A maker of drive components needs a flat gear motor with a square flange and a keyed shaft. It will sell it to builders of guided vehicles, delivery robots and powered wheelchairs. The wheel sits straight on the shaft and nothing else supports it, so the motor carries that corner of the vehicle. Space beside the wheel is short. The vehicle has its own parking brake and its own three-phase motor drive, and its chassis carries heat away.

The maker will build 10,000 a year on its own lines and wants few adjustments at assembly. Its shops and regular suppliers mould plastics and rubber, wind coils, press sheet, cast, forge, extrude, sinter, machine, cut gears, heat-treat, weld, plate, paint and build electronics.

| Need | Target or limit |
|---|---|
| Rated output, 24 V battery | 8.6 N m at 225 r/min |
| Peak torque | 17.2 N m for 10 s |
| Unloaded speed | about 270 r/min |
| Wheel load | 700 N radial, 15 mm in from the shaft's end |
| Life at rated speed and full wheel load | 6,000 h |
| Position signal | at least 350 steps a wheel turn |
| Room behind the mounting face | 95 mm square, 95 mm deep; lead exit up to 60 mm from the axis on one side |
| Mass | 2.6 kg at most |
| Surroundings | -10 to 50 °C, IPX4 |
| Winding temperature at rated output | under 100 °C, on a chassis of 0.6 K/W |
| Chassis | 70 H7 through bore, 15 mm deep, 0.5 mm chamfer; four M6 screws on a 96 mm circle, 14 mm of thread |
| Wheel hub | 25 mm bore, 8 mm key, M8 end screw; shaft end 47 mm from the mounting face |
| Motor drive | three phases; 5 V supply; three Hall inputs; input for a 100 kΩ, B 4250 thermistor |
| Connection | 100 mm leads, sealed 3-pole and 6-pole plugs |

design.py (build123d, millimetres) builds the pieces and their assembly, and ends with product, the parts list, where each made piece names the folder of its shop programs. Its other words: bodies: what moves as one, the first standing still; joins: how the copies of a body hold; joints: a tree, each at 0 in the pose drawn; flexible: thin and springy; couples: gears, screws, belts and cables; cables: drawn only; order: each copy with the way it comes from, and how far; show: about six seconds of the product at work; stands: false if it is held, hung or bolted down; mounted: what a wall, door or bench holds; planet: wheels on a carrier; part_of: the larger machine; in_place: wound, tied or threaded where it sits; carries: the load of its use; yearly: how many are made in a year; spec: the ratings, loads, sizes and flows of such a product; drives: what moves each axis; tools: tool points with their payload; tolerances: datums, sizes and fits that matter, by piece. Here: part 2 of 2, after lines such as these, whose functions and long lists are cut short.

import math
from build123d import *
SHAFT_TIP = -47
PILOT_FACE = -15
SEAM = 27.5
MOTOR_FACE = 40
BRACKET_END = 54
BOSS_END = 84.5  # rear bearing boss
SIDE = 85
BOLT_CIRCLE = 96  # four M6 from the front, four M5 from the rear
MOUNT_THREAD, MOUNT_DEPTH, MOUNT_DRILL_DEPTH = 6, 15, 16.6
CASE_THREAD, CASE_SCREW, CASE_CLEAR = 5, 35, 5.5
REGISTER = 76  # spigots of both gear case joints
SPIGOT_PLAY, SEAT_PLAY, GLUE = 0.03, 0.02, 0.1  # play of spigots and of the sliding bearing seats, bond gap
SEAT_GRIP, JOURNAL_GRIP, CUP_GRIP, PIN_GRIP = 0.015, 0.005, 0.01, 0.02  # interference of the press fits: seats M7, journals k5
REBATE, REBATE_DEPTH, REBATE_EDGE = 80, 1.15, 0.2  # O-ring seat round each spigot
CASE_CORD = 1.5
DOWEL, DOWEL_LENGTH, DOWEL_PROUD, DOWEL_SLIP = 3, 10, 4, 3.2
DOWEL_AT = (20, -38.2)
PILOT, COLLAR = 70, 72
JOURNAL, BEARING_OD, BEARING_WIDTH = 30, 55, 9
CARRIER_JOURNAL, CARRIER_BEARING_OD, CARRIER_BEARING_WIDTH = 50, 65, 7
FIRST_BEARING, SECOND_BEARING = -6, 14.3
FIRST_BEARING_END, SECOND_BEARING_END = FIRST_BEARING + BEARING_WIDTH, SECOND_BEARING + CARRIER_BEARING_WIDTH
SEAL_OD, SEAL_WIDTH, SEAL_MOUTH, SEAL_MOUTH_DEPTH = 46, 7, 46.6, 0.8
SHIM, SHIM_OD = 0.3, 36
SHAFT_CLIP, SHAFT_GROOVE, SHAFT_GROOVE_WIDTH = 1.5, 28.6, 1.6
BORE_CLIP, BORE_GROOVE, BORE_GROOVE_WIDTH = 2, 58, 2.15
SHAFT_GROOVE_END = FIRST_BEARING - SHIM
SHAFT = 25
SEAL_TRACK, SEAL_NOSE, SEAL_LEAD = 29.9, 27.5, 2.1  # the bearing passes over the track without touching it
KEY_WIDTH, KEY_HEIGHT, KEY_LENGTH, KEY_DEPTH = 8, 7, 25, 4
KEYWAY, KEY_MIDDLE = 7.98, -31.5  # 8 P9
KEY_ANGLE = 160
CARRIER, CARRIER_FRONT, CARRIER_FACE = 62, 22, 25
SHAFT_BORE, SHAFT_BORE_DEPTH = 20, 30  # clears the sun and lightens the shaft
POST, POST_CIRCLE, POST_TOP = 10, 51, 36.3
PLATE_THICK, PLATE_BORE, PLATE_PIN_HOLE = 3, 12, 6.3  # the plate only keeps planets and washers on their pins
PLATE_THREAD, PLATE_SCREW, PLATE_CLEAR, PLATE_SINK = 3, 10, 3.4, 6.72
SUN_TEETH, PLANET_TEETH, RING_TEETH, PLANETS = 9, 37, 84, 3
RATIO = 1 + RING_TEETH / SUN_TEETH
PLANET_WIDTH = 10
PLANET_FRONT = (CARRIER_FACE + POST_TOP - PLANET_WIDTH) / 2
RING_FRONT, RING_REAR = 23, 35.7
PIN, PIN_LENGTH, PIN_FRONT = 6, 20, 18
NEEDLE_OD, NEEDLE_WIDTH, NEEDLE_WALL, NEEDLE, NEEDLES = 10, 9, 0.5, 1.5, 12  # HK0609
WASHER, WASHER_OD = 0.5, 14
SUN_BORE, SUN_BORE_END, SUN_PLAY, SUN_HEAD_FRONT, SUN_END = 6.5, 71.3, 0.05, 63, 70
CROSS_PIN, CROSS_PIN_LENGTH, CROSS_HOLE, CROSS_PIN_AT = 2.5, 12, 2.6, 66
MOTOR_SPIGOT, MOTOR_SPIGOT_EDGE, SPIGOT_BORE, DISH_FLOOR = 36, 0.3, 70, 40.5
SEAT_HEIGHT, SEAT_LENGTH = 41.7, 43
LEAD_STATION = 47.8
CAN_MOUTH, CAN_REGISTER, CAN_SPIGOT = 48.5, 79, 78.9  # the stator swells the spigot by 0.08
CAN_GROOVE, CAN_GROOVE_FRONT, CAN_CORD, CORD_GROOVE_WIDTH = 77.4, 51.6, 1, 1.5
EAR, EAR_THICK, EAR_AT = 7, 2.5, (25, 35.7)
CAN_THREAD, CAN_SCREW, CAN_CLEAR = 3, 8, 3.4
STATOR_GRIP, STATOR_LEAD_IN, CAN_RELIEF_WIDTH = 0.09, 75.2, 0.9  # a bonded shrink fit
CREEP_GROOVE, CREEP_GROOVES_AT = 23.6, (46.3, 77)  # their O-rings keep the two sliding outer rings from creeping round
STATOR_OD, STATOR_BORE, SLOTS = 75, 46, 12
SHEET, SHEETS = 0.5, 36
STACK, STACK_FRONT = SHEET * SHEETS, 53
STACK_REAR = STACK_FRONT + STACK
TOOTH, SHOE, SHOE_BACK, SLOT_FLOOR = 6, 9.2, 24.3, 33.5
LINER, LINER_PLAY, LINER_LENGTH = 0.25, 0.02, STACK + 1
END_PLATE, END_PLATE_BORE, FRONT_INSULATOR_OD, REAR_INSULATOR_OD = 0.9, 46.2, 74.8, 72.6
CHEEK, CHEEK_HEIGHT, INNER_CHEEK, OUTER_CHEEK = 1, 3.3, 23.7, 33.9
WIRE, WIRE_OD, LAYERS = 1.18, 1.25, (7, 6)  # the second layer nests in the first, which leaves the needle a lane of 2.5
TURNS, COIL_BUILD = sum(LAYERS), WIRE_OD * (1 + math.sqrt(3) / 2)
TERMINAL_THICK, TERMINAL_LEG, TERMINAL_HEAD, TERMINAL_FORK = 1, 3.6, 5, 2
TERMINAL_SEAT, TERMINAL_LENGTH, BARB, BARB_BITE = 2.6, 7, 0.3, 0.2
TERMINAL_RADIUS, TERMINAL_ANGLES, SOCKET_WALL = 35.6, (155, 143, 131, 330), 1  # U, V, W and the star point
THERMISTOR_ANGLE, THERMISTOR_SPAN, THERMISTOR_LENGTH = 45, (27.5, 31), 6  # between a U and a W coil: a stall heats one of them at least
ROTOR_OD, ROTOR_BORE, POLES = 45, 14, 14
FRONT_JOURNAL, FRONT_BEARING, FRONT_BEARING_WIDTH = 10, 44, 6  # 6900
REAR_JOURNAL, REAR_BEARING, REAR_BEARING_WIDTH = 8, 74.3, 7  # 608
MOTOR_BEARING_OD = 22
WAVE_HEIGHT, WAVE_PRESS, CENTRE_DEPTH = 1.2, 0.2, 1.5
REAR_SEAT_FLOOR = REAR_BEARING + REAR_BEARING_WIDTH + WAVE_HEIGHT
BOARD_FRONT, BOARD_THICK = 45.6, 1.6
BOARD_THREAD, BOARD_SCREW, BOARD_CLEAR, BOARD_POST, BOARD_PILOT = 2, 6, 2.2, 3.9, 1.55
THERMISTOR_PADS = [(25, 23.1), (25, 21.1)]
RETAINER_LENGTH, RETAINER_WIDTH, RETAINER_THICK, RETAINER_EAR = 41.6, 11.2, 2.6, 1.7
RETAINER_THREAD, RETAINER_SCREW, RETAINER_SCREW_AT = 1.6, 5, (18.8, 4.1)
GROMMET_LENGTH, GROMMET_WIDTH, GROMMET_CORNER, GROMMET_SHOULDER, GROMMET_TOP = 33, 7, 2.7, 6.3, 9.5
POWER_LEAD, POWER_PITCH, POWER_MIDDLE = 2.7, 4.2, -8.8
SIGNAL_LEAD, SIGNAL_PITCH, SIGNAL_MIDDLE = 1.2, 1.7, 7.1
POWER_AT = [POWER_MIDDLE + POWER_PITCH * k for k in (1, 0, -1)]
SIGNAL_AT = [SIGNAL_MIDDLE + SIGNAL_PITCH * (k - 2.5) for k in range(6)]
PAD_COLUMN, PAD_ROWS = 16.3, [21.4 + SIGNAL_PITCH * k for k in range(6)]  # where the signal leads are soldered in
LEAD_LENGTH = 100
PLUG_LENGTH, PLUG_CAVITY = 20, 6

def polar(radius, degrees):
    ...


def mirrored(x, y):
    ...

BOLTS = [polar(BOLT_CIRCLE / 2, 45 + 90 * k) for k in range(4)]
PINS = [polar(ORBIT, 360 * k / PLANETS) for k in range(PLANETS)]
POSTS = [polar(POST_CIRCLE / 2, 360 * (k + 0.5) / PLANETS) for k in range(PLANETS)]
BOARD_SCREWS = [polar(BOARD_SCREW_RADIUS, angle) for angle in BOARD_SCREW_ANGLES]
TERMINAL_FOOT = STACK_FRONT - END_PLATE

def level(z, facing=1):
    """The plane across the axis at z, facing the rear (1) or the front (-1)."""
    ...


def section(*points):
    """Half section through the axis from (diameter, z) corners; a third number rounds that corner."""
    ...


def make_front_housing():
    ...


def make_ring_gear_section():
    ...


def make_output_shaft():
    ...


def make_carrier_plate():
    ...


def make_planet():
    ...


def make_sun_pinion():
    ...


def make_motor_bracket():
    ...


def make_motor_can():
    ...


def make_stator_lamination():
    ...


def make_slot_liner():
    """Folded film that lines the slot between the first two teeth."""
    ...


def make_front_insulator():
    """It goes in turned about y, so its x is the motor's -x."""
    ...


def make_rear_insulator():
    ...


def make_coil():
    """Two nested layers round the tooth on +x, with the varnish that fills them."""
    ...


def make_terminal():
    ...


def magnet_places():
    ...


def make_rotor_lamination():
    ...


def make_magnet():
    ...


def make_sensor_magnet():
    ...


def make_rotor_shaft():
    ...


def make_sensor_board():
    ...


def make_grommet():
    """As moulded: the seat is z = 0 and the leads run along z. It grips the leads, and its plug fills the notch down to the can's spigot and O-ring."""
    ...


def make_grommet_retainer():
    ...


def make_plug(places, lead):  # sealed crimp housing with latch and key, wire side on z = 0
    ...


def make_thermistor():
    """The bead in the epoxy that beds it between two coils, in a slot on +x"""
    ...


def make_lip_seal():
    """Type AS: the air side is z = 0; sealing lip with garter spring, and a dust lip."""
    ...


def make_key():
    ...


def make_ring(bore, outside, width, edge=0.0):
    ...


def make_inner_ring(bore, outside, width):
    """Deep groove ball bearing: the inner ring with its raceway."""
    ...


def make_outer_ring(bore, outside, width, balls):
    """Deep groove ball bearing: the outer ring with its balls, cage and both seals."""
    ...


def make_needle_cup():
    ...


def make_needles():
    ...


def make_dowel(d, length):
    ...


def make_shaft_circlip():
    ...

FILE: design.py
def make_bore_circlip():
    outer, lug, back, gap = BORE_GROOVE / 2, 6.8, 5, 8.8
    with BuildPart() as clip:
        with BuildSketch():
            Circle(outer)
            with Locations((0, -0.2 * back)):
                Circle(outer - 0.8 * back, mode=Mode.SUBTRACT)
            with Locations((0, lug - outer)):
                Rectangle(gap + 10, lug, align=(Align.CENTER, Align.MAX))
            Circle(outer, mode=Mode.INTERSECT)
            Rectangle(gap, 2 * outer, align=(Align.CENTER, Align.MAX), mode=Mode.SUBTRACT)
            with Locations((-gap / 2 - 2.5, 4.2 - outer), (gap / 2 + 2.5, 4.2 - outer)):
                Circle(1.25, mode=Mode.SUBTRACT)
        extrude(amount=BORE_CLIP)
    return clip.part


def make_wave_washer():
    """21.6 x 17.8 x 0.3, drawn a little into the ring that it presses; free, it is 2.06 high."""
    sheet = 0.3
    wave = (WAVE_HEIGHT + WAVE_PRESS - sheet) / 2
    rims = [Edge.make_spline([Vector(*polar(d / 2, a), wave + wave * math.cos(math.radians(3 * a))) for a in range(0, 360, 10)], periodic=True) for d in (17.8, 21.6)]
    with BuildPart() as washer:
        extrude(Face.make_surface_from_curves(*rims), amount=sheet, dir=(0, 0, 1))
    return washer.part


def make_o_ring(bore, cord):
    with BuildPart() as ring:
        Torus((bore + cord) / 2, cord / 2)
    return ring.part


def make_socket_screw(d, length, head, key, depth):
    """head: the corners of the head's section, from its underside up."""
    with BuildPart() as screw:
        revolve(section((0, -length), (0.78 * d, -length), (d, -length + 0.12 * d), *head, (0, head[-1][1])), Axis.Z)
        with BuildSketch(level(head[-1][1])):
            RegularPolygon(key / 2, 6, major_radius=False)
        extrude(amount=-depth, mode=Mode.SUBTRACT)
    return screw.part


def make_case_screw():
    with BuildPart() as screw:
        add(make_socket_screw(CASE_THREAD, CASE_SCREW, [(CASE_THREAD, 0), (8.5, 0), (8.5, 4.5), (7.7, 5)], 4, 2.75))
        with PolarLocations(4.32, 30):  # straight knurl
            Box(0.3, 0.3, 8.8, rotation=(0, 0, 45), mode=Mode.SUBTRACT)
    return screw.part


def make_pan_screw(d, length, head, height, tip, point):
    """tip: the diameter of its end; point: the length that tapers to it."""
    with BuildPart() as screw:
        revolve(section((0, -length), (tip, -length), (d, -length + point), (d, 0), (head, 0), (head, height, 0.55 * height), (0, height)), Axis.Z)
        with BuildSketch(level(height, -1)):
            Rectangle(1.05 * d, 0.28 * d)
            Rectangle(0.28 * d, 1.05 * d)
        extrude(amount=0.7 * height, mode=Mode.SUBTRACT)
    return screw.part


# ---------------------------------------------------------------- places

AXIS_HEIGHT = SIDE / 2
MOTOR = Location(Plane((0, 0, AXIS_HEIGHT), x_dir=(0, 1, 0), z_dir=(1, 0, 0)))
OUTPUT = MOTOR * Rot(0, 0, KEY_ANGLE)
ROTOR = MOTOR * Rot(0, 0, KEY_ANGLE * RATIO)
EXIT = Location(Plane((LEAD_STATION, 0, AXIS_HEIGHT + SEAT_HEIGHT), x_dir=(0, 1, 0), z_dir=(0, 0, 1)))
PLANET_PLACES = [OUTPUT * Pos(*pin, PLANET_FRONT) * Rot(0, 0, 360 * k / PLANETS - (KEY_ANGLE + 360 * k / PLANETS) * RING_TEETH / PLANET_TEETH) for k, pin in enumerate(PINS)]


def along(z):
    return Pos(0, 0, z)


if __name__ == "__main__":
    planet, needle_cup, needles = make_planet(), make_needle_cup(), make_needles()
    pin, dowel, washer = make_dowel(PIN, PIN_LENGTH), make_dowel(DOWEL, DOWEL_LENGTH), make_ring(PIN + 0.06, WASHER_OD, WASHER)
    case_ring, creep_ring = make_o_ring(REGISTER, CASE_CORD), make_o_ring((CREEP_GROOVE + MOTOR_BEARING_OD) / 2 - CAN_CORD, CAN_CORD)
    stator_sheet, rotor_sheet, coil, magnet, terminal = make_stator_lamination(), make_rotor_lamination(), make_coil(), make_magnet(), make_terminal()
    liner, case_screw = make_slot_liner(), make_case_screw()
    plate_screw = make_socket_screw(PLATE_THREAD, PLATE_SCREW, [(PLATE_THREAD, (PLATE_THREAD - PLATE_SINK) / 2), (PLATE_SINK, 0)], 2, 1.1)
    can_screw = make_socket_screw(CAN_THREAD, CAN_SCREW, [(CAN_THREAD, 0), (5.7, 0), (5.7, 0.25), (5.2, 0.7), (4, 1.3), (2.5, 1.65)], 2, 1.05)
    board_screw, retainer_screw = make_pan_screw(BOARD_THREAD, BOARD_SCREW, 3.8, 1.6, 0.4, 1.6), make_pan_screw(RETAINER_THREAD, RETAINER_SCREW, 2.8, 0.85, 1.2, 0.2)
    assembly = Compound(children=[
        MOTOR * make_front_housing(),  # Front housing-1
        MOTOR * make_ring_gear_section(),  # Ring gear section-1
        MOTOR * make_motor_bracket(),  # Motor bracket-1
        MOTOR * make_motor_can(),  # Motor can-1
        *[MOTOR * Pos(x, y, BRACKET_END) * case_screw for x, y in BOLTS],  # Case screw with thread lock
        *[MOTOR * Pos(x, y, BRACKET_END + EAR_THICK) * can_screw for x, y in mirrored(*EAR_AT)],  # Can screw with thread lock
        MOTOR * Pos(*DOWEL_AT, SEAM - DOWEL_PROUD + DOWEL_LENGTH) * Rot(180, 0, 0) * dowel,  # Dowel-1
        MOTOR * Pos(*DOWEL_AT, MOTOR_FACE + DOWEL_PROUD - DOWEL_LENGTH) * dowel,  # Dowel-2
        *[MOTOR * along(z - REBATE_DEPTH / 2) * case_ring for z in (SEAM, MOTOR_FACE)],  # Case O-ring
        MOTOR * along(CAN_GROOVE_FRONT + CORD_GROOVE_WIDTH / 2) * make_o_ring((CAN_REGISTER + CAN_GROOVE) / 2 - CAN_CORD, CAN_CORD),  # Can O-ring-1
        MOTOR * along(PILOT_FACE) * make_lip_seal(),  # Lip seal-1
        MOTOR * along(FIRST_BEARING) * make_outer_ring(JOURNAL, BEARING_OD, BEARING_WIDTH, 12),  # Output bearing outer ring-1
        OUTPUT * along(FIRST_BEARING) * make_inner_ring(JOURNAL, BEARING_OD, BEARING_WIDTH),  # Output bearing inner ring-1
        MOTOR * along(SECOND_BEARING) * make_outer_ring(CARRIER_JOURNAL, CARRIER_BEARING_OD, CARRIER_BEARING_WIDTH, 24),  # Carrier bearing outer ring-1
        OUTPUT * along(SECOND_BEARING) * make_inner_ring(CARRIER_JOURNAL, CARRIER_BEARING_OD, CARRIER_BEARING_WIDTH),  # Carrier bearing inner ring-1
        MOTOR * along(FIRST_BEARING_END) * make_bore_circlip(),  # Bore circlip-1
        OUTPUT * make_output_shaft(),  # Output shaft-1
        OUTPUT * Location(Plane((SHAFT / 2 - KEY_DEPTH, 0, KEY_MIDDLE), x_dir=(0, 0, 1), z_dir=(1, 0, 0))) * make_key(),  # Key-1
        OUTPUT * along(SHAFT_GROOVE_END) * make_ring(JOURNAL + 0.06, SHIM_OD, SHIM),  # Shim-1
        OUTPUT * along(SHAFT_GROOVE_END - SHAFT_CLIP) * make_shaft_circlip(),  # Shaft circlip-1
        OUTPUT * along(POST_TOP) * make_carrier_plate(),  # Carrier plate-1
        *[OUTPUT * Pos(x, y, POST_TOP + PLATE_THICK) * plate_screw for x, y in POSTS],  # Carrier screw with thread lock
        *[OUTPUT * Pos(x, y, PIN_FRONT) * pin for x, y in PINS],  # Planet pin
        *[OUTPUT * Pos(x, y, z) * washer for z in (CARRIER_FACE, POST_TOP - WASHER) for x, y in PINS],  # Thrust washer
        *[place * planet for place in PLANET_PLACES],  # Planet
        *[place * along((PLANET_WIDTH - NEEDLE_WIDTH) / 2) * needle_cup for place in PLANET_PLACES],  # Needle bearing cup
        *[place * along((PLANET_WIDTH - NEEDLE_WIDTH) / 2) * needles for place in PLANET_PLACES],  # Needle bearing needles
        ROTOR * make_sun_pinion(),  # Sun pinion-1
        ROTOR * Pos(-CROSS_PIN_LENGTH / 2, 0, CROSS_PIN_AT) * Rot(0, 90, 0) * make_dowel(CROSS_PIN, CROSS_PIN_LENGTH),  # Cross pin-1
        ROTOR * make_rotor_shaft(),  # Rotor shaft-1
        *[ROTOR * along(STACK_REAR - SHEET * (k + 1)) * rotor_sheet for k in range(SHEETS)],  # Rotor lamination
        *[ROTOR * along(STACK_FRONT) * place * magnet for place in magnet_places()],  # Rotor magnet
        ROTOR * along(STACK_FRONT) * make_sensor_magnet(),  # Sensor magnet-1
        ROTOR * along(FRONT_BEARING) * make_inner_ring(FRONT_JOURNAL, MOTOR_BEARING_OD, FRONT_BEARING_WIDTH),  # Front motor bearing inner ring-1
        MOTOR * along(FRONT_BEARING) * make_outer_ring(FRONT_JOURNAL, MOTOR_BEARING_OD, FRONT_BEARING_WIDTH, 9),  # Front motor bearing outer ring-1
        ROTOR * along(REAR_BEARING) * make_inner_ring(REAR_JOURNAL, MOTOR_BEARING_OD, REAR_BEARING_WIDTH),  # Rear motor bearing inner ring-1
        MOTOR * along(REAR_BEARING) * make_outer_ring(REAR_JOURNAL, MOTOR_BEARING_OD, REAR_BEARING_WIDTH, 7),  # Rear motor bearing outer ring-1
        MOTOR * along(REAR_SEAT_FLOOR - WAVE_HEIGHT - WAVE_PRESS) * make_wave_washer(),  # Wave washer-1
        *[MOTOR * along(z + CORD_GROOVE_WIDTH / 2) * creep_ring for z in CREEP_GROOVES_AT],  # Bearing O-ring
        *[MOTOR * along(STACK_REAR - SHEET * (k + 1)) * stator_sheet for k in range(SHEETS)],  # Stator lamination
        *[MOTOR * along(STACK_FRONT + (STACK - LINER_LENGTH) / 2) * Rot(0, 0, 360 * k / SLOTS) * liner for k in range(SLOTS)],  # Slot liner
        MOTOR * along(STACK_FRONT) * Rot(0, 180, 0) * make_front_insulator(),  # Front insulator-1
        MOTOR * along(STACK_REAR) * make_rear_insulator(),  # Rear insulator-1
        *[MOTOR * along(STACK_FRONT + STACK / 2) * Rot(0, 0, 360 * k / SLOTS) * coil for k in range(SLOTS)],  # Stator coil
        *[MOTOR * Rot(0, 0, angle - 90) * Pos(0, TERMINAL_RADIUS - TERMINAL_THICK / 2, TERMINAL_FOOT) * Rot(-90, 0, 0) * terminal for angle in TERMINAL_ANGLES],  # Terminal
        MOTOR * Rot(0, 0, THERMISTOR_ANGLE) * along(STACK_FRONT) * make_thermistor(),  # Thermistor-1
        MOTOR * along(BOARD_FRONT) * make_sensor_board(),  # Hall sensor board-1
        *[MOTOR * Pos(x, y, BOARD_FRONT) * Rot(180, 0, 0) * board_screw for x, y in BOARD_SCREWS],  # Board screw
        EXIT * make_grommet(),  # Grommet-1
        EXIT * make_grommet_retainer(),  # Grommet retainer-1
        *[EXIT * Pos(x, y, RETAINER_EAR) * retainer_screw for x, y in mirrored(*RETAINER_SCREW_AT)],  # Retainer screw with thread lock
        EXIT * Pos(POWER_MIDDLE, 0, LEAD_LENGTH) * make_plug(POWER_AT, POWER_LEAD),  # Power plug-1
        EXIT * Pos(SIGNAL_MIDDLE, 0, LEAD_LENGTH) * make_plug(SIGNAL_AT, SIGNAL_LEAD),  # Sensor plug-1
    ])


# ---------------------------------------------------------------- product


def copies(name, count):
    return [f"{name}-{k + 1}" for k in range(count)]


def point(x, y, z):
    """From the motor's frame to the product's."""
    return [z, x, y + AXIS_HEIGHT]


def way(x, y, z):
    return [z, x, y]


FRONT, REAR, UP = [-1, 0, 0], [1, 0, 0], [0, 0, 1]


def put(names, side, travel):
    return {"put": [names] if isinstance(names, str) else names, "from": side, "travel": travel}


def cable(d, finish, places):
    """Through (point, direction) places."""
    return {"d": d, "finish": finish, "through": [["frame", point(*p), way(*w)] for p, w in places]}


def lead(d, colour, cavity, x, end, swing, behind=0.0):
    """From its plug's cavity down through the grommet at x, then round an arc of swing degrees, which is its slack, to its end."""
    turn, down = math.copysign(1, end[0] - x), (0, -1, 0)
    radius = abs(end[0] - x) / (1 - math.cos(math.radians(swing)))
    start, top = end[1] + radius * math.sin(math.radians(swing)), SEAT_HEIGHT + LEAD_LENGTH
    places = [((cavity, top + PLUG_CAVITY, LEAD_STATION), down)]
    if cavity != x:  # it changes places just under the plug
        places += [((cavity, top, LEAD_STATION), down), (((cavity + x) / 2, top - 10, LEAD_STATION + behind), (x - cavity, -12, 0)), ((x, top - 20, LEAD_STATION), down)]
    places.append(((x, SEAT_HEIGHT + GROMMET_TOP, LEAD_STATION), down))
    sunk = end[2] - LEAD_STATION
    for share in (0, 0.25, 0.5, 0.75, 1):
        across, ahead = polar(1, share * swing)
        slope = 2 * share * sunk / (radius * math.radians(swing))
        places.append(((x + turn * radius * (1 - across), start - radius * ahead, LEAD_STATION + sunk * share**2), (turn * ahead, -across, slope)))
    return cable(d, f"{colour} plastic", places)


def fit(d, z, size):
    return {"at": [d / 2, 0, z], "size": size, "position": 0.04, "ra": 0.8}


def threaded(d, finish, points):
    ways = [(Vector(points[min(k + 1, len(points) - 1)]) - Vector(points[max(k - 1, 0)])).normalized() for k in range(len(points))]
    return cable(d, finish, zip(points, ways))


def wire(*places):
    """Winding wire through (radius, angle, z) places."""
    return threaded(WIRE, "copper", [(*polar(radius, angle), z) for radius, angle, z in places])


def gutter(z, start, end):
    steps = math.ceil(abs(end - start) / 10)
    return [(GUTTER, start + (end - start) * k / steps, z) for k in range(steps + 1)]


def front_turn(angle):
    return LAST_ROW, angle, OVER_COILS


def fork(k, tier=0):
    """A wire's end in a terminal's fork."""
    return TERMINAL_RADIUS - TERMINAL_THICK / 2, TERMINAL_ANGLES[k], FORK_FLOOR - (tier + 0.5) * WIRE


def front_run(start, terminal):
    """From a coil's flank out between two cheeks, along the front insulator's plate, and up to a terminal."""
    floor, end = TERMINAL_FOOT - WIRE_OD, TERMINAL_ANGLES[terminal]
    return wire((LAST_ROW + 0.6, start, floor), *[(GUTTER, angle, floor) for angle in range(start + 9, end - 20, 10)], (GUTTER + 0.2, end - 14, floor - 0.9),
                (GUTTER - 0.3, end - 6, OVER_COILS - 0.5), fork(terminal))


def crossover(layer, start, end, rise=0):
    """Round the rear insulator's gutter, from the slot at one angle to that at the other, where it rises or dips to its coil."""
    z, turn = STACK_REAR + END_PLATE + (layer + 0.5) * WIRE_OD, math.copysign(1, end - start)
    return wire((LAST_ROW, start - 4 * turn, z), (OUTER_CHEEK, start + turn, z), *gutter(z, start + 8 * turn, end - 8 * turn),
                (OUTER_CHEEK, end - turn, z + 0.4 * max(rise, 0)), (LAST_ROW - 1.5, end + 3 * turn, z + rise))


# Four coils in series a phase, in star, on the teeth at these angles; a minus marks a coil that is wound the other way.
# U: -180, 210, -30, 0. V: 120, -150, -300, 330. W: 90, -60, -270, 240. Their axes lie at 15, 135 and 255 electrical degrees.
LAST_ROW, GUTTER = SHOE_BACK + LINER + LAYERS[1] * WIRE_OD, 35.2
OVER_COILS, FORK_FLOOR = TERMINAL_FOOT - COIL_BUILD - WIRE / 2, TERMINAL_FOOT - TERMINAL_SEAT - 0.9
WINDING = [
    wire(front_turn(177), fork(0)), wire(front_turn(124), fork(1)), front_run(100, 2),
    *[wire((LAST_ROW, slot - 5, TERMINAL_FOOT), (LAST_ROW, slot + 5, TERMINAL_FOOT)) for slot in range(15, 360, 60)],
    crossover(0, 45, -75, 1.6), crossover(0, 165, 285, -1.6), crossover(1, 225, 405),
    wire(front_turn(357), fork(3, 2)), wire((LAST_ROW - 4, 330, OVER_COILS), fork(3, 1)), front_run(250, 3),
]
FORK_LEADS = [(*polar(TERMINAL_RADIUS - TERMINAL_THICK / 2, angle), FORK_FLOOR - WIRE - TERMINAL_FORK / 2) for angle in TERMINAL_ANGLES]
STATOR_SHEETS, ROTOR_SHEETS = copies("Stator lamination", SHEETS), copies("Rotor lamination", SHEETS)
MAGNETS, COILS, LINERS, TERMINALS = copies("Rotor magnet", 2 * POLES), copies("Stator coil", SLOTS), copies("Slot liner", SLOTS), copies("Terminal", len(TERMINAL_ANGLES))
EACH_PLANET = range(1, PLANETS + 1)
SHAFT_NAME, SUN_NAME, ROTOR_NAME = "Output shaft-1", "Sun pinion-1", "Rotor shaft-1"

product = {
    "name": "Flat brushless planetary gear motor, wheel drive for mobile robots",
    "yearly": 10000,
    "pieces": {
        "Front housing": {"folder": "front_housing", "material": "aluminium A356", "finish": "black paint", "inside": "aluminium"},  # pilot and pads are turned bright after painting
        "Ring gear section": {"folder": "ring_gear_section", "material": "alloy steel 42CrMo4", "finish": "black paint", "inside": "steel"},
        "Motor bracket": {"folder": "motor_bracket", "material": "aluminium A380", "finish": "matt aluminium"},
        "Motor can": {"folder": "motor_can", "material": "aluminium A380", "finish": "polished aluminium"},
        "Output shaft": {"folder": "output_shaft", "material": "alloy steel 42CrMo4", "finish": "ground steel"},
        "Carrier plate": {"folder": "carrier_plate", "material": "structural steel S355", "finish": "steel"},
        "Planet": {"folder": "planet", "material": "case-hardening steel 16MnCr5", "finish": "steel"},
        "Sun pinion": {"folder": "sun_pinion", "material": "case-hardening steel 16MnCr5", "finish": "steel"},
        "Rotor shaft": {"folder": "rotor_shaft", "material": "steel C45", "finish": "ground steel"},
        "Rotor lamination": {"folder": "rotor_lamination", "material": "electrical steel M400-50A", "finish": "steel"},
        "Stator lamination": {"folder": "stator_lamination", "material": "electrical steel M400-50A", "finish": "steel"},
        "Front insulator": {"folder": "front_insulator", "material": "PA6-GF30 V0", "finish": "black plastic"},
        "Rear insulator": {"folder": "rear_insulator", "material": "PA6-GF30 V0", "finish": "black plastic"},
        "Terminal": {"folder": "terminal", "material": "copper", "finish": "tin"},
        "Hall sensor board": {"folder": "sensor_board", "material": "FR4", "finish": "green plastic"},
        "Grommet": {"folder": "grommet", "material": "rubber EPDM", "finish": "black rubber"},
        "Grommet retainer": {"folder": "grommet_retainer", "material": "PA6-GF30", "finish": "black plastic"},
        # only the wire is bought: each coil is needle-wound in place, and drawn as one body
        "Stator coil": {"bought": f"enamelled copper wire {WIRE} mm, class 180, {TURNS} turns", "material": "copper", "finish": "copper", "grams": 7.9},
        # only the film is bought: the inserting machine cuts and creases each liner as it pushes it in
        "Slot liner": {"bought": f"polyester slot insulation film {LINER} mm, class B", "material": "PET", "finish": "white plastic", "grams": 0.21},
        "Rotor magnet": {"bought": "neodymium block magnet 18 x 8 x 2, N42SH", "material": "neodymium", "finish": "nickel", "grams": 2.15},
        # a magnet maker moulds it to this shape, and magnetises it in line with its pegs
        "Sensor magnet": {"bought": "bonded ferrite ring magnet 43 x 14.3, 14 poles", "material": "ferrite", "finish": "dark grey plastic", "grams": 11},
        "Output bearing outer ring": {"bought": "deep groove ball bearing 16006-2RS C3, 30 x 55 x 9", "material": "bearing steel", "finish": "ground steel", "grams": 58},
        "Output bearing inner ring": {"bought": "deep groove ball bearing 16006-2RS C3, 30 x 55 x 9", "material": "bearing steel", "finish": "ground steel", "grams": 27},
        "Carrier bearing outer ring": {"bought": "deep groove ball bearing 6810-2RS C3, 50 x 65 x 7", "material": "bearing steel", "finish": "ground steel", "grams": 33},
        "Carrier bearing inner ring": {"bought": "deep groove ball bearing 6810-2RS C3, 50 x 65 x 7", "material": "bearing steel", "finish": "ground steel", "grams": 19},
        "Front motor bearing outer ring": {"bought": "deep groove ball bearing 6900-2RS, 10 x 22 x 6", "material": "bearing steel", "finish": "ground steel", "grams": 6.5},
        "Front motor bearing inner ring": {"bought": "deep groove ball bearing 6900-2RS, 10 x 22 x 6", "material": "bearing steel", "finish": "ground steel", "grams": 3},

        "Rear motor bearing outer ring": {"bought": "deep groove ball bearing 608-2RS, 8 x 22 x 7", "material": "bearing steel", "finish": "ground steel", "grams": 8.5},
        "Rear motor bearing inner ring": {"bought": "deep groove ball bearing 608-2RS, 8 x 22 x 7", "material": "bearing steel", "finish": "ground steel", "grams": 3.5},
        "Needle bearing cup": {"bought": "drawn cup needle bearing HK0609, 6 x 10 x 9", "material": "case-hardened sheet steel", "finish": "bright steel", "grams": 1.3},
        "Needle bearing needles": {"bought": "drawn cup needle bearing HK0609, 6 x 10 x 9", "material": "bearing steel 100Cr6 needles in a steel cage", "finish": "bright steel", "grams": 1.1},
        "Planet pin": {"bought": "hardened dowel pin 6 m6 x 20, steel, ISO 8734", "material": "hardened steel, 60 HRC", "finish": "ground steel", "grams": 4.4},
        "Cross pin": {"bought": "hardened dowel pin 2.5 m6 x 12, steel, ISO 8734", "material": "hardened steel, 60 HRC", "finish": "ground steel", "grams": 0.46},
        "Dowel": {"bought": "hardened dowel pin 3 m6 x 10, steel, ISO 8734", "material": "hardened steel, 60 HRC", "finish": "ground steel", "grams": 0.55},
        "Thrust washer": {"bought": "hardened thrust washer 6 x 14 x 0.5, steel", "material": "spring steel, hardened", "finish": "steel", "grams": 0.49},
        "Shim": {"bought": "shim ring 30 x 36 x 0.3, steel", "material": "steel strip, cold rolled", "finish": "steel", "grams": 0.7},
        "Shaft circlip": {"bought": "shaft circlip DIN 471 30 x 1.5, groove 28.6 x 1.6", "material": "spring steel", "finish": "blackened spring steel", "grams": 3.2, "flexible": True},
        "Bore circlip": {"bought": "bore circlip DIN 472 55 x 2, groove 58 x 2.15", "material": "spring steel", "finish": "blackened spring steel", "grams": 9.5, "flexible": True},
        "Wave washer": {"bought": "wave spring washer for bearing 608, 21.6 x 17.8 x 0.3, 30 N", "material": "spring steel", "finish": "bright steel", "grams": 0.28, "flexible": True},
        "Key": {"bought": "parallel key DIN6885 A 8 x 7 x 25, steel C45", "material": "steel C45", "finish": "bright steel", "grams": 10.2},
        "Lip seal": {"bought": "rotary shaft seal 30 x 46 x 7, type AS, FKM", "material": "rubber FKM", "finish": "#96432c rubber", "grams": 15},
        "Thermistor": {"bought": "NTC bead thermistor 100 k, B 4250, 180 C, with PTFE leads", "material": "epoxy", "finish": "black plastic", "grams": 0.15},
        "Case O-ring": {"bought": "ORING 76x1.5", "material": "rubber NBR"},
        "Can O-ring": {"bought": "ORING 77x1", "material": "rubber NBR"},
        "Bearing O-ring": {"bought": "ORING 22x1", "material": "rubber NBR"},
        "Case screw with thread lock": {"bought": "ISO4762 M5x35", "finish": "blackened steel"},
        "Can screw with thread lock": {"bought": "ISO7380 M3x8", "finish": "zinc steel"},
        "Carrier screw with thread lock": {"bought": "ISO10642 M3x10", "finish": "blackened steel"},
        "Board screw": {"bought": "TAPPING 2x6", "finish": "zinc steel"},
        "Retainer screw with thread lock": {"bought": "low pan head screw M1.6 x 5, cross recess, JCIS 10-70 type 3", "material": "steel", "finish": "zinc steel", "grams": 0.1,
                                            "threads": [{"male": True, "d": RETAINER_THREAD, "pitch": 0.35, "from": [0, 0, 0], "to": [0, 0, -RETAINER_SCREW]}]},
        "Power plug": {"bought": "sealed crimp plug, 3-pole, keyed, 25 A, for AWG14", "material": "PBT", "finish": "black plastic", "grams": 5},
        "Sensor plug": {"bought": "sealed crimp plug, 6-pole, keyed, 2 A, for AWG26", "material": "PBT", "finish": "black plastic", "grams": 3},
    },
    # balls and cages stand with their outer rings and needles with their pins, though they roll between
    "bodies": {
        "frame": ["Front housing-1"],
        "output": [SHAFT_NAME, "Key-1", "Shim-1", "Shaft circlip-1", "Carrier plate-1", "Output bearing inner ring-1", "Carrier bearing inner ring-1",
                   *copies("Carrier screw with thread lock", PLANETS), *copies("Planet pin", PLANETS), *copies("Thrust washer", 2 * PLANETS),
                   *copies("Needle bearing needles", PLANETS)],
        # the sun stands with the rotor, though its teeth float 0.3 either way
        "rotor": [ROTOR_NAME, SUN_NAME, "Cross pin-1", *ROTOR_SHEETS, *MAGNETS, "Sensor magnet-1", "Front motor bearing inner ring-1", "Rear motor bearing inner ring-1"],
        **{f"planet {k}": [f"Planet-{k}", f"Needle bearing cup-{k}"] for k in EACH_PLANET},
    },
    "joins": [
        *[[name, "Front housing-1", "press"] for name in ("Lip seal-1", "Output bearing outer ring-1", "Carrier bearing outer ring-1")],
        *[[name, SHAFT_NAME, "press"] for name in ["Key-1", "Output bearing inner ring-1", "Carrier bearing inner ring-1", *copies("Planet pin", PLANETS)]],
        *[[name, "Ring gear section-1", "press"] for name in copies("Dowel", 2)],
        *[[f"Needle bearing cup-{k}", f"Planet-{k}", "press"] for k in EACH_PLANET],
        *[[name, ROTOR_NAME, "press"] for name in ["Cross pin-1", *ROTOR_SHEETS, "Front motor bearing inner ring-1", "Rear motor bearing inner ring-1"]],
        *[[a, b, "glue"] for sheets in (ROTOR_SHEETS, STATOR_SHEETS) for a, b in zip(sheets, sheets[1:])],  # the strip's bonding varnish, baked
        *[[name, ROTOR_SHEETS[SHEETS // 2], "glue"] for name in MAGNETS],  # bonded to every sheet of the stack
        ["Sensor magnet-1", ROTOR_SHEETS[-1], "glue"],
        # a squeezed O-ring grips each motor bearing's outer ring against turning, but lets it slide in its seat
        *[["Bearing O-ring-1", name, "press"] for name in ("Motor bracket-1", "Front motor bearing outer ring-1")],
        *[["Bearing O-ring-2", name, "press"] for name in ("Motor can-1", "Rear motor bearing outer ring-1")],
        *[[name, "Motor can-1", "press"] for name in STATOR_SHEETS[2:]],
        # anaerobic retaining compound, 180 C grade, holds the stack as the warm can eases its grip; it covers the whole seat and fills the relief
        *[[name, "Motor can-1", "glue"] for name in STATOR_SHEETS[:2]],
        # liners and insulators are pushed in, and the coils wound round them; impregnating varnish then bonds them all
        *[[name, STATOR_SHEETS[SHEETS // 2], "glue"] for name in LINERS],
        ["Front insulator-1", STATOR_SHEETS[-1], "glue"],
        ["Rear insulator-1", STATOR_SHEETS[0], "glue"],
        *[[name, "Front insulator-1", "glue"] for name in COILS],
        *[["Thermistor-1", name, "glue"] for name in COILS[1:3]],
        *[[name, "Front insulator-1", "press"] for name in TERMINALS],  # their barbs bite into the sockets
    ],
    "joints": [
        {"name": "output", "type": "hinge", "on": "frame", "moves": "output", "at": point(0, 0, FIRST_BEARING_END), "axis": REAR},
        {"name": "rotor", "type": "hinge", "on": "frame", "moves": "rotor", "at": point(0, 0, STACK_FRONT + STACK / 2), "axis": REAR},
        *[{"name": f"planet {k}", "type": "hinge", "on": "output", "moves": f"planet {k}", "at": list((place * along(PLANET_WIDTH / 2)).position), "axis": REAR}
          for k, place in zip(EACH_PLANET, PLANET_PLACES)],
    ],
    "couples": [
        *[{"follows": f"planet {k}", "drive": "output", "ratio": -RING_TEETH / PLANET_TEETH, "between": [f"Planet-{k}", "Ring gear section-1"], "planet": True} for k in EACH_PLANET],
        {"follows": "rotor", "drive": "output", "ratio": RATIO, "between": [SUN_NAME, "Planet-1"], "planet": True},
    ],
    "drives": [{"joint": "output", "by": ["Stator coil-1", "Rotor magnet-1"], "rated": 8.6, "peak": 17.2, "speed": 1350, "brake": False}],
    "tools": [{"on": SHAFT_NAME, "at": point(0, 0, SHAFT_TIP + 15), "payload_kg": 71}],  # the 700 N that a wheel may put on the shaft
    # A separate drive supplies and controls it; fuse, stop button and contactor are the vehicle's. The motor has no brake.
    #   Motor rail: 24 V battery through the drive's bridge; 0.083 V s between phases gives 2,800 r/min unloaded, 1 N m at 10 A and 2 N m at 20 A.
    #     Power plug 1 U red, 2 V blue, 3 W black, AWG14, soldered with the winding's ends into the terminals' forks.
    #     A phase has 0.067 ohm hot: the rated torque makes 17 W in the copper and 40 W in all, which the flange passes to the vehicle's chassis.
    #   Sensor rail: 5 V from the drive, 20 mA; sensor plug 1 red and 3 black, AWG26, soldered into the board.
    #   Hall latches: sensor plug 4 U brown, 5 W yellow and 6 V white, to the drive's Hall inputs; the white lead crosses the other two under the plug.
    #   Thermistor, 100 k: by its own two leads to the board, then sensor plug 2 green, to the drive's temperature input; the drive must keep it under 100 C.
    "cables": [
        *[lead(POWER_LEAD, colour, x, x, end, 100) for x, end, colour in zip(POWER_AT, FORK_LEADS, ("#ee3a5c", "#38a0d8", "black"))],
        *[lead(SIGNAL_LEAD, colour, SIGNAL_AT[pin - 1], x, (PAD_COLUMN, y, LEAD_STATION), 90, SIGNAL_PITCH * (colour == "white"))
          for x, y, (colour, pin) in zip(SIGNAL_AT, PAD_ROWS, (("red", 1), ("green", 2), ("black", 3), ("white", 6), ("brown", 4), ("yellow", 5)))],
        *[threaded(0.6, "black plastic", [(*polar(radius, THERMISTOR_ANGLE), STACK_FRONT), (*polar(radius + 1.5, THERMISTOR_ANGLE), OVER_COILS + 0.5),
                                          (x, y, BOARD_FRONT + BOARD_THICK)]) for radius, (x, y) in zip((30, 28.5), THERMISTOR_PADS)],
        *WINDING,
    ],
    "tolerances": {
        "Front housing": {"general": "ISO 2768-mK", "datums": [[*polar(BOLT_CIRCLE / 2 - MOUNT_THREAD, 45), 0], [PILOT / 2, 0, PILOT_FACE / 2]], "features": [
            fit(PILOT, PILOT_FACE / 2, "h7"), fit(SEAL_OD, PILOT_FACE + SEAL_WIDTH / 2, "H8"), fit(BEARING_OD - SEAT_GRIP, 0, "JS7"),
            fit(CARRIER_BEARING_OD - SEAT_GRIP, SECOND_BEARING + 3, "JS7"), fit(REGISTER, RING_FRONT + 1.5, "H7")]},
        "Ring gear section": {"general": "ISO 2768-mK", "features": [fit(REGISTER - SPIGOT_PLAY, RING_FRONT + 1.5, "h6"), fit(REGISTER, MOTOR_SPIGOT + 1.5, "H7")]},
        "Motor bracket": {"general": "ISO 2768-mK", "features": [
            fit(REGISTER - SPIGOT_PLAY, MOTOR_SPIGOT + 1.5, "h6"), fit(MOTOR_BEARING_OD + SEAT_PLAY, FRONT_BEARING + 1, "H7"),
            fit(CAN_REGISTER, CAN_MOUTH + 1.5, "H7")]},
        "Motor can": {"general": "ISO 2768-mK", "features": [
            fit(CAN_SPIGOT, CAN_MOUTH + 1.5, "h7"), fit(CAN_GROOVE, CAN_GROOVE_FRONT + CORD_GROOVE_WIDTH / 2, "js8"),
            fit(STATOR_OD - STATOR_GRIP, STACK_FRONT + STACK / 2, [-0.03, 0]), fit(MOTOR_BEARING_OD + SEAT_PLAY, REAR_BEARING + 1, "H7")]},
        "Output shaft": {"general": "ISO 2768-mK", "features": [
            fit(SHAFT, SHAFT_TIP + 1.5, "h7"), fit(SEAL_TRACK, PILOT_FACE + SEAL_WIDTH / 2, "h7"), fit(JOURNAL + JOURNAL_GRIP, 0, "js5"),
            fit(CARRIER_JOURNAL + JOURNAL_GRIP, SECOND_BEARING + 3, "js5"), *[{"at": [*at, CARRIER_FACE - 3], "size": "H7", "position": 0.05} for at in PINS],
            {"at": [0, SHAFT_BORE / 2 + 3, CARRIER_FACE], "place": 0.05}, *[{"at": [x, y + 3, POST_TOP], "place": 0.05} for x, y in POSTS]]},
        "Planet": {"general": "ISO 2768-mK", "datums": [[NEEDLE_OD, 0, 0], [(NEEDLE_OD - CUP_GRIP) / 2, 0, PLANET_WIDTH / 2]], "features": [
            fit(NEEDLE_OD - CUP_GRIP, PLANET_WIDTH / 2, "H6"), {"at": [NEEDLE_OD, 0, PLANET_WIDTH], "place": 0.02}]},
        "Stator lamination": {"features": [{"at": [STATOR_OD / 2, 0, SHEET / 2], "size": [-0.05, 0.04]}]},
        "Sun pinion": {"general": "ISO 2768-mK", "features": [fit(SUN_BORE - SUN_PLAY, SUN_HEAD_FRONT + 1, "h7")]},
        "Rotor shaft": {"general": "ISO 2768-mK", "features": [
            fit(FRONT_JOURNAL + JOURNAL_GRIP, FRONT_BEARING + 2, "js5"), fit(REAR_JOURNAL + JOURNAL_GRIP, REAR_BEARING + 3, "js5"), fit(SUN_BORE, SUN_HEAD_FRONT, "H8")]},
    },
    # Both stacks are aligned on pins through their holes, and baked. The can is at 180 C as the cold stator drops in, its rim bare and wetted
    # with retaining compound. The front housing is at 80 C for the carrier, whose bearing then slides in while a sleeve backs the front bearing's inner ring.
    # The harness comes tested, with plugs, grommet and retainer on its leads, and is soldered on while the can is open.
    # The gears' grease reaches neither the cross pin nor the lip seal: the sun's head and cross hole go in packed with 0.3 g of MoS2 grease,
    # and the seal with 1 g of the gears' grease between and behind its lips.
    # Leads and grease are no pieces: the gears get 12 g of grease before the motor is seated
    "order": [
        {"group": "stator", "steps": [
            {"put": STATOR_SHEETS[:1]}, *[put(name, FRONT, 5) for name in STATOR_SHEETS[1:]], put(LINERS, FRONT, 25),
            put("Front insulator-1", FRONT, 15), put("Rear insulator-1", REAR, 15), put(TERMINALS, FRONT, 8), {"put": COILS, "in_place": "wound"},
            put("Thermistor-1", FRONT, 15)]},
        {"group": "core", "steps": [{"put": ROTOR_SHEETS[:1]}, *[put(name, FRONT, 5) for name in ROTOR_SHEETS[1:]], put(MAGNETS, FRONT, 22)]},
        {"group": "rotor", "steps": [
            {"put": [ROTOR_NAME]}, put(SUN_NAME, FRONT, 30), put("Cross pin-1", way(*polar(1, KEY_ANGLE * RATIO), 0), 16),
            put("@core", FRONT, 50), put("Sensor magnet-1", FRONT, 35),
            put(["Front motor bearing inner ring-1", "Front motor bearing outer ring-1"], FRONT, 30),
            put(["Rear motor bearing inner ring-1", "Rear motor bearing outer ring-1"], REAR, 12)]},
        {"group": "can", "steps": [
            {"put": ["Motor can-1"]}, put("@stator", FRONT, 35), put("Wave washer-1", FRONT, 40), put("Bearing O-ring-2", FRONT, 40), put("Can O-ring-1", FRONT, 12),
            put("@rotor", FRONT, 40), put("Hall sensor board-1", FRONT, 25), put(copies("Board screw", 2), FRONT, 12), put("Grommet-1", UP, 8)]},
        {"group": "motor", "steps": [
            {"put": ["Motor bracket-1"]}, put("Bearing O-ring-1", REAR, 12), put("@can", REAR, 35), put(copies("Can screw with thread lock", 4), REAR, 40),
            put("Grommet retainer-1", UP, 15), put(copies("Retainer screw with thread lock", 4), UP, 15)]},
        *[{"group": f"planet {k}", "steps": [{"put": [f"Planet-{k}"]}, put([f"Needle bearing cup-{k}", f"Needle bearing needles-{k}"], REAR, 15)]} for k in EACH_PLANET],
        {"group": "carrier", "steps": [
            {"put": [SHAFT_NAME]}, put(copies("Planet pin", PLANETS), REAR, 22), put(["Carrier bearing inner ring-1", "Carrier bearing outer ring-1"], FRONT, 72),
            put(copies("Thrust washer", 2 * PLANETS)[:PLANETS], REAR, 18),
            *[put(f"@planet {k}", REAR, 18) for k in EACH_PLANET], put(copies("Thrust washer", 2 * PLANETS)[PLANETS:], REAR, 8),
            put("Carrier plate-1", REAR, 8), put(copies("Carrier screw with thread lock", PLANETS), REAR, 15)]},
        {"put": ["Front housing-1"]},
        put(["Output bearing outer ring-1", "Output bearing inner ring-1"], REAR, 40),
        put("Bore circlip-1", REAR, 28),
        put("@carrier", REAR, 80),
        put("Shim-1", FRONT, 45),
        put("Shaft circlip-1", FRONT, 45),
        put("Lip seal-1", FRONT, 45),
        put("Key-1", way(*polar(1, KEY_ANGLE), 0), 12),
        put("Case O-ring-1", REAR, 18),
        {"group": "ring", "steps": [{"put": ["Ring gear section-1"]}, put("Dowel-1", FRONT, 12), put("Dowel-2", REAR, 12)]},
        put("@ring", REAR, 22),
        put("Case O-ring-2", REAR, 10),
        put("@motor", REAR, 25),
        put(copies("Case screw with thread lock", 4), REAR, 70),
        put(["Power plug-1", "Sensor plug-1"], UP, 20),
    ],
    "show": [{"move": {"output": 360}, "seconds": 3, "steady": True}, {"move": {"output": 90}, "seconds": 2}, {"move": {"output": 0}, "seconds": 1}],
    "stands": False,
    "mounted": ["Front housing-1"],
    "part_of": "mobile robot",
    "carries": [{"on": [SHAFT_NAME], "newtons": 700}],
    "spec": {"grams": 2200, "volts": 24, "watts": 300, "ip": 44, "celsius": [-10, 50], "rpm": 2790, "ambient": 50,
             "size": [BOSS_END - SHAFT_TIP, SIDE, None], "mates": [["Front housing-1", "PCD 96"]],
             "loads": [{"on": SHAFT_NAME, "newtons": 700, "way": [0, 0, 1], "at": point(0, 0, SHAFT_TIP + 15)}, {"joint": "output", "newton_metres": 17.2}]},
}
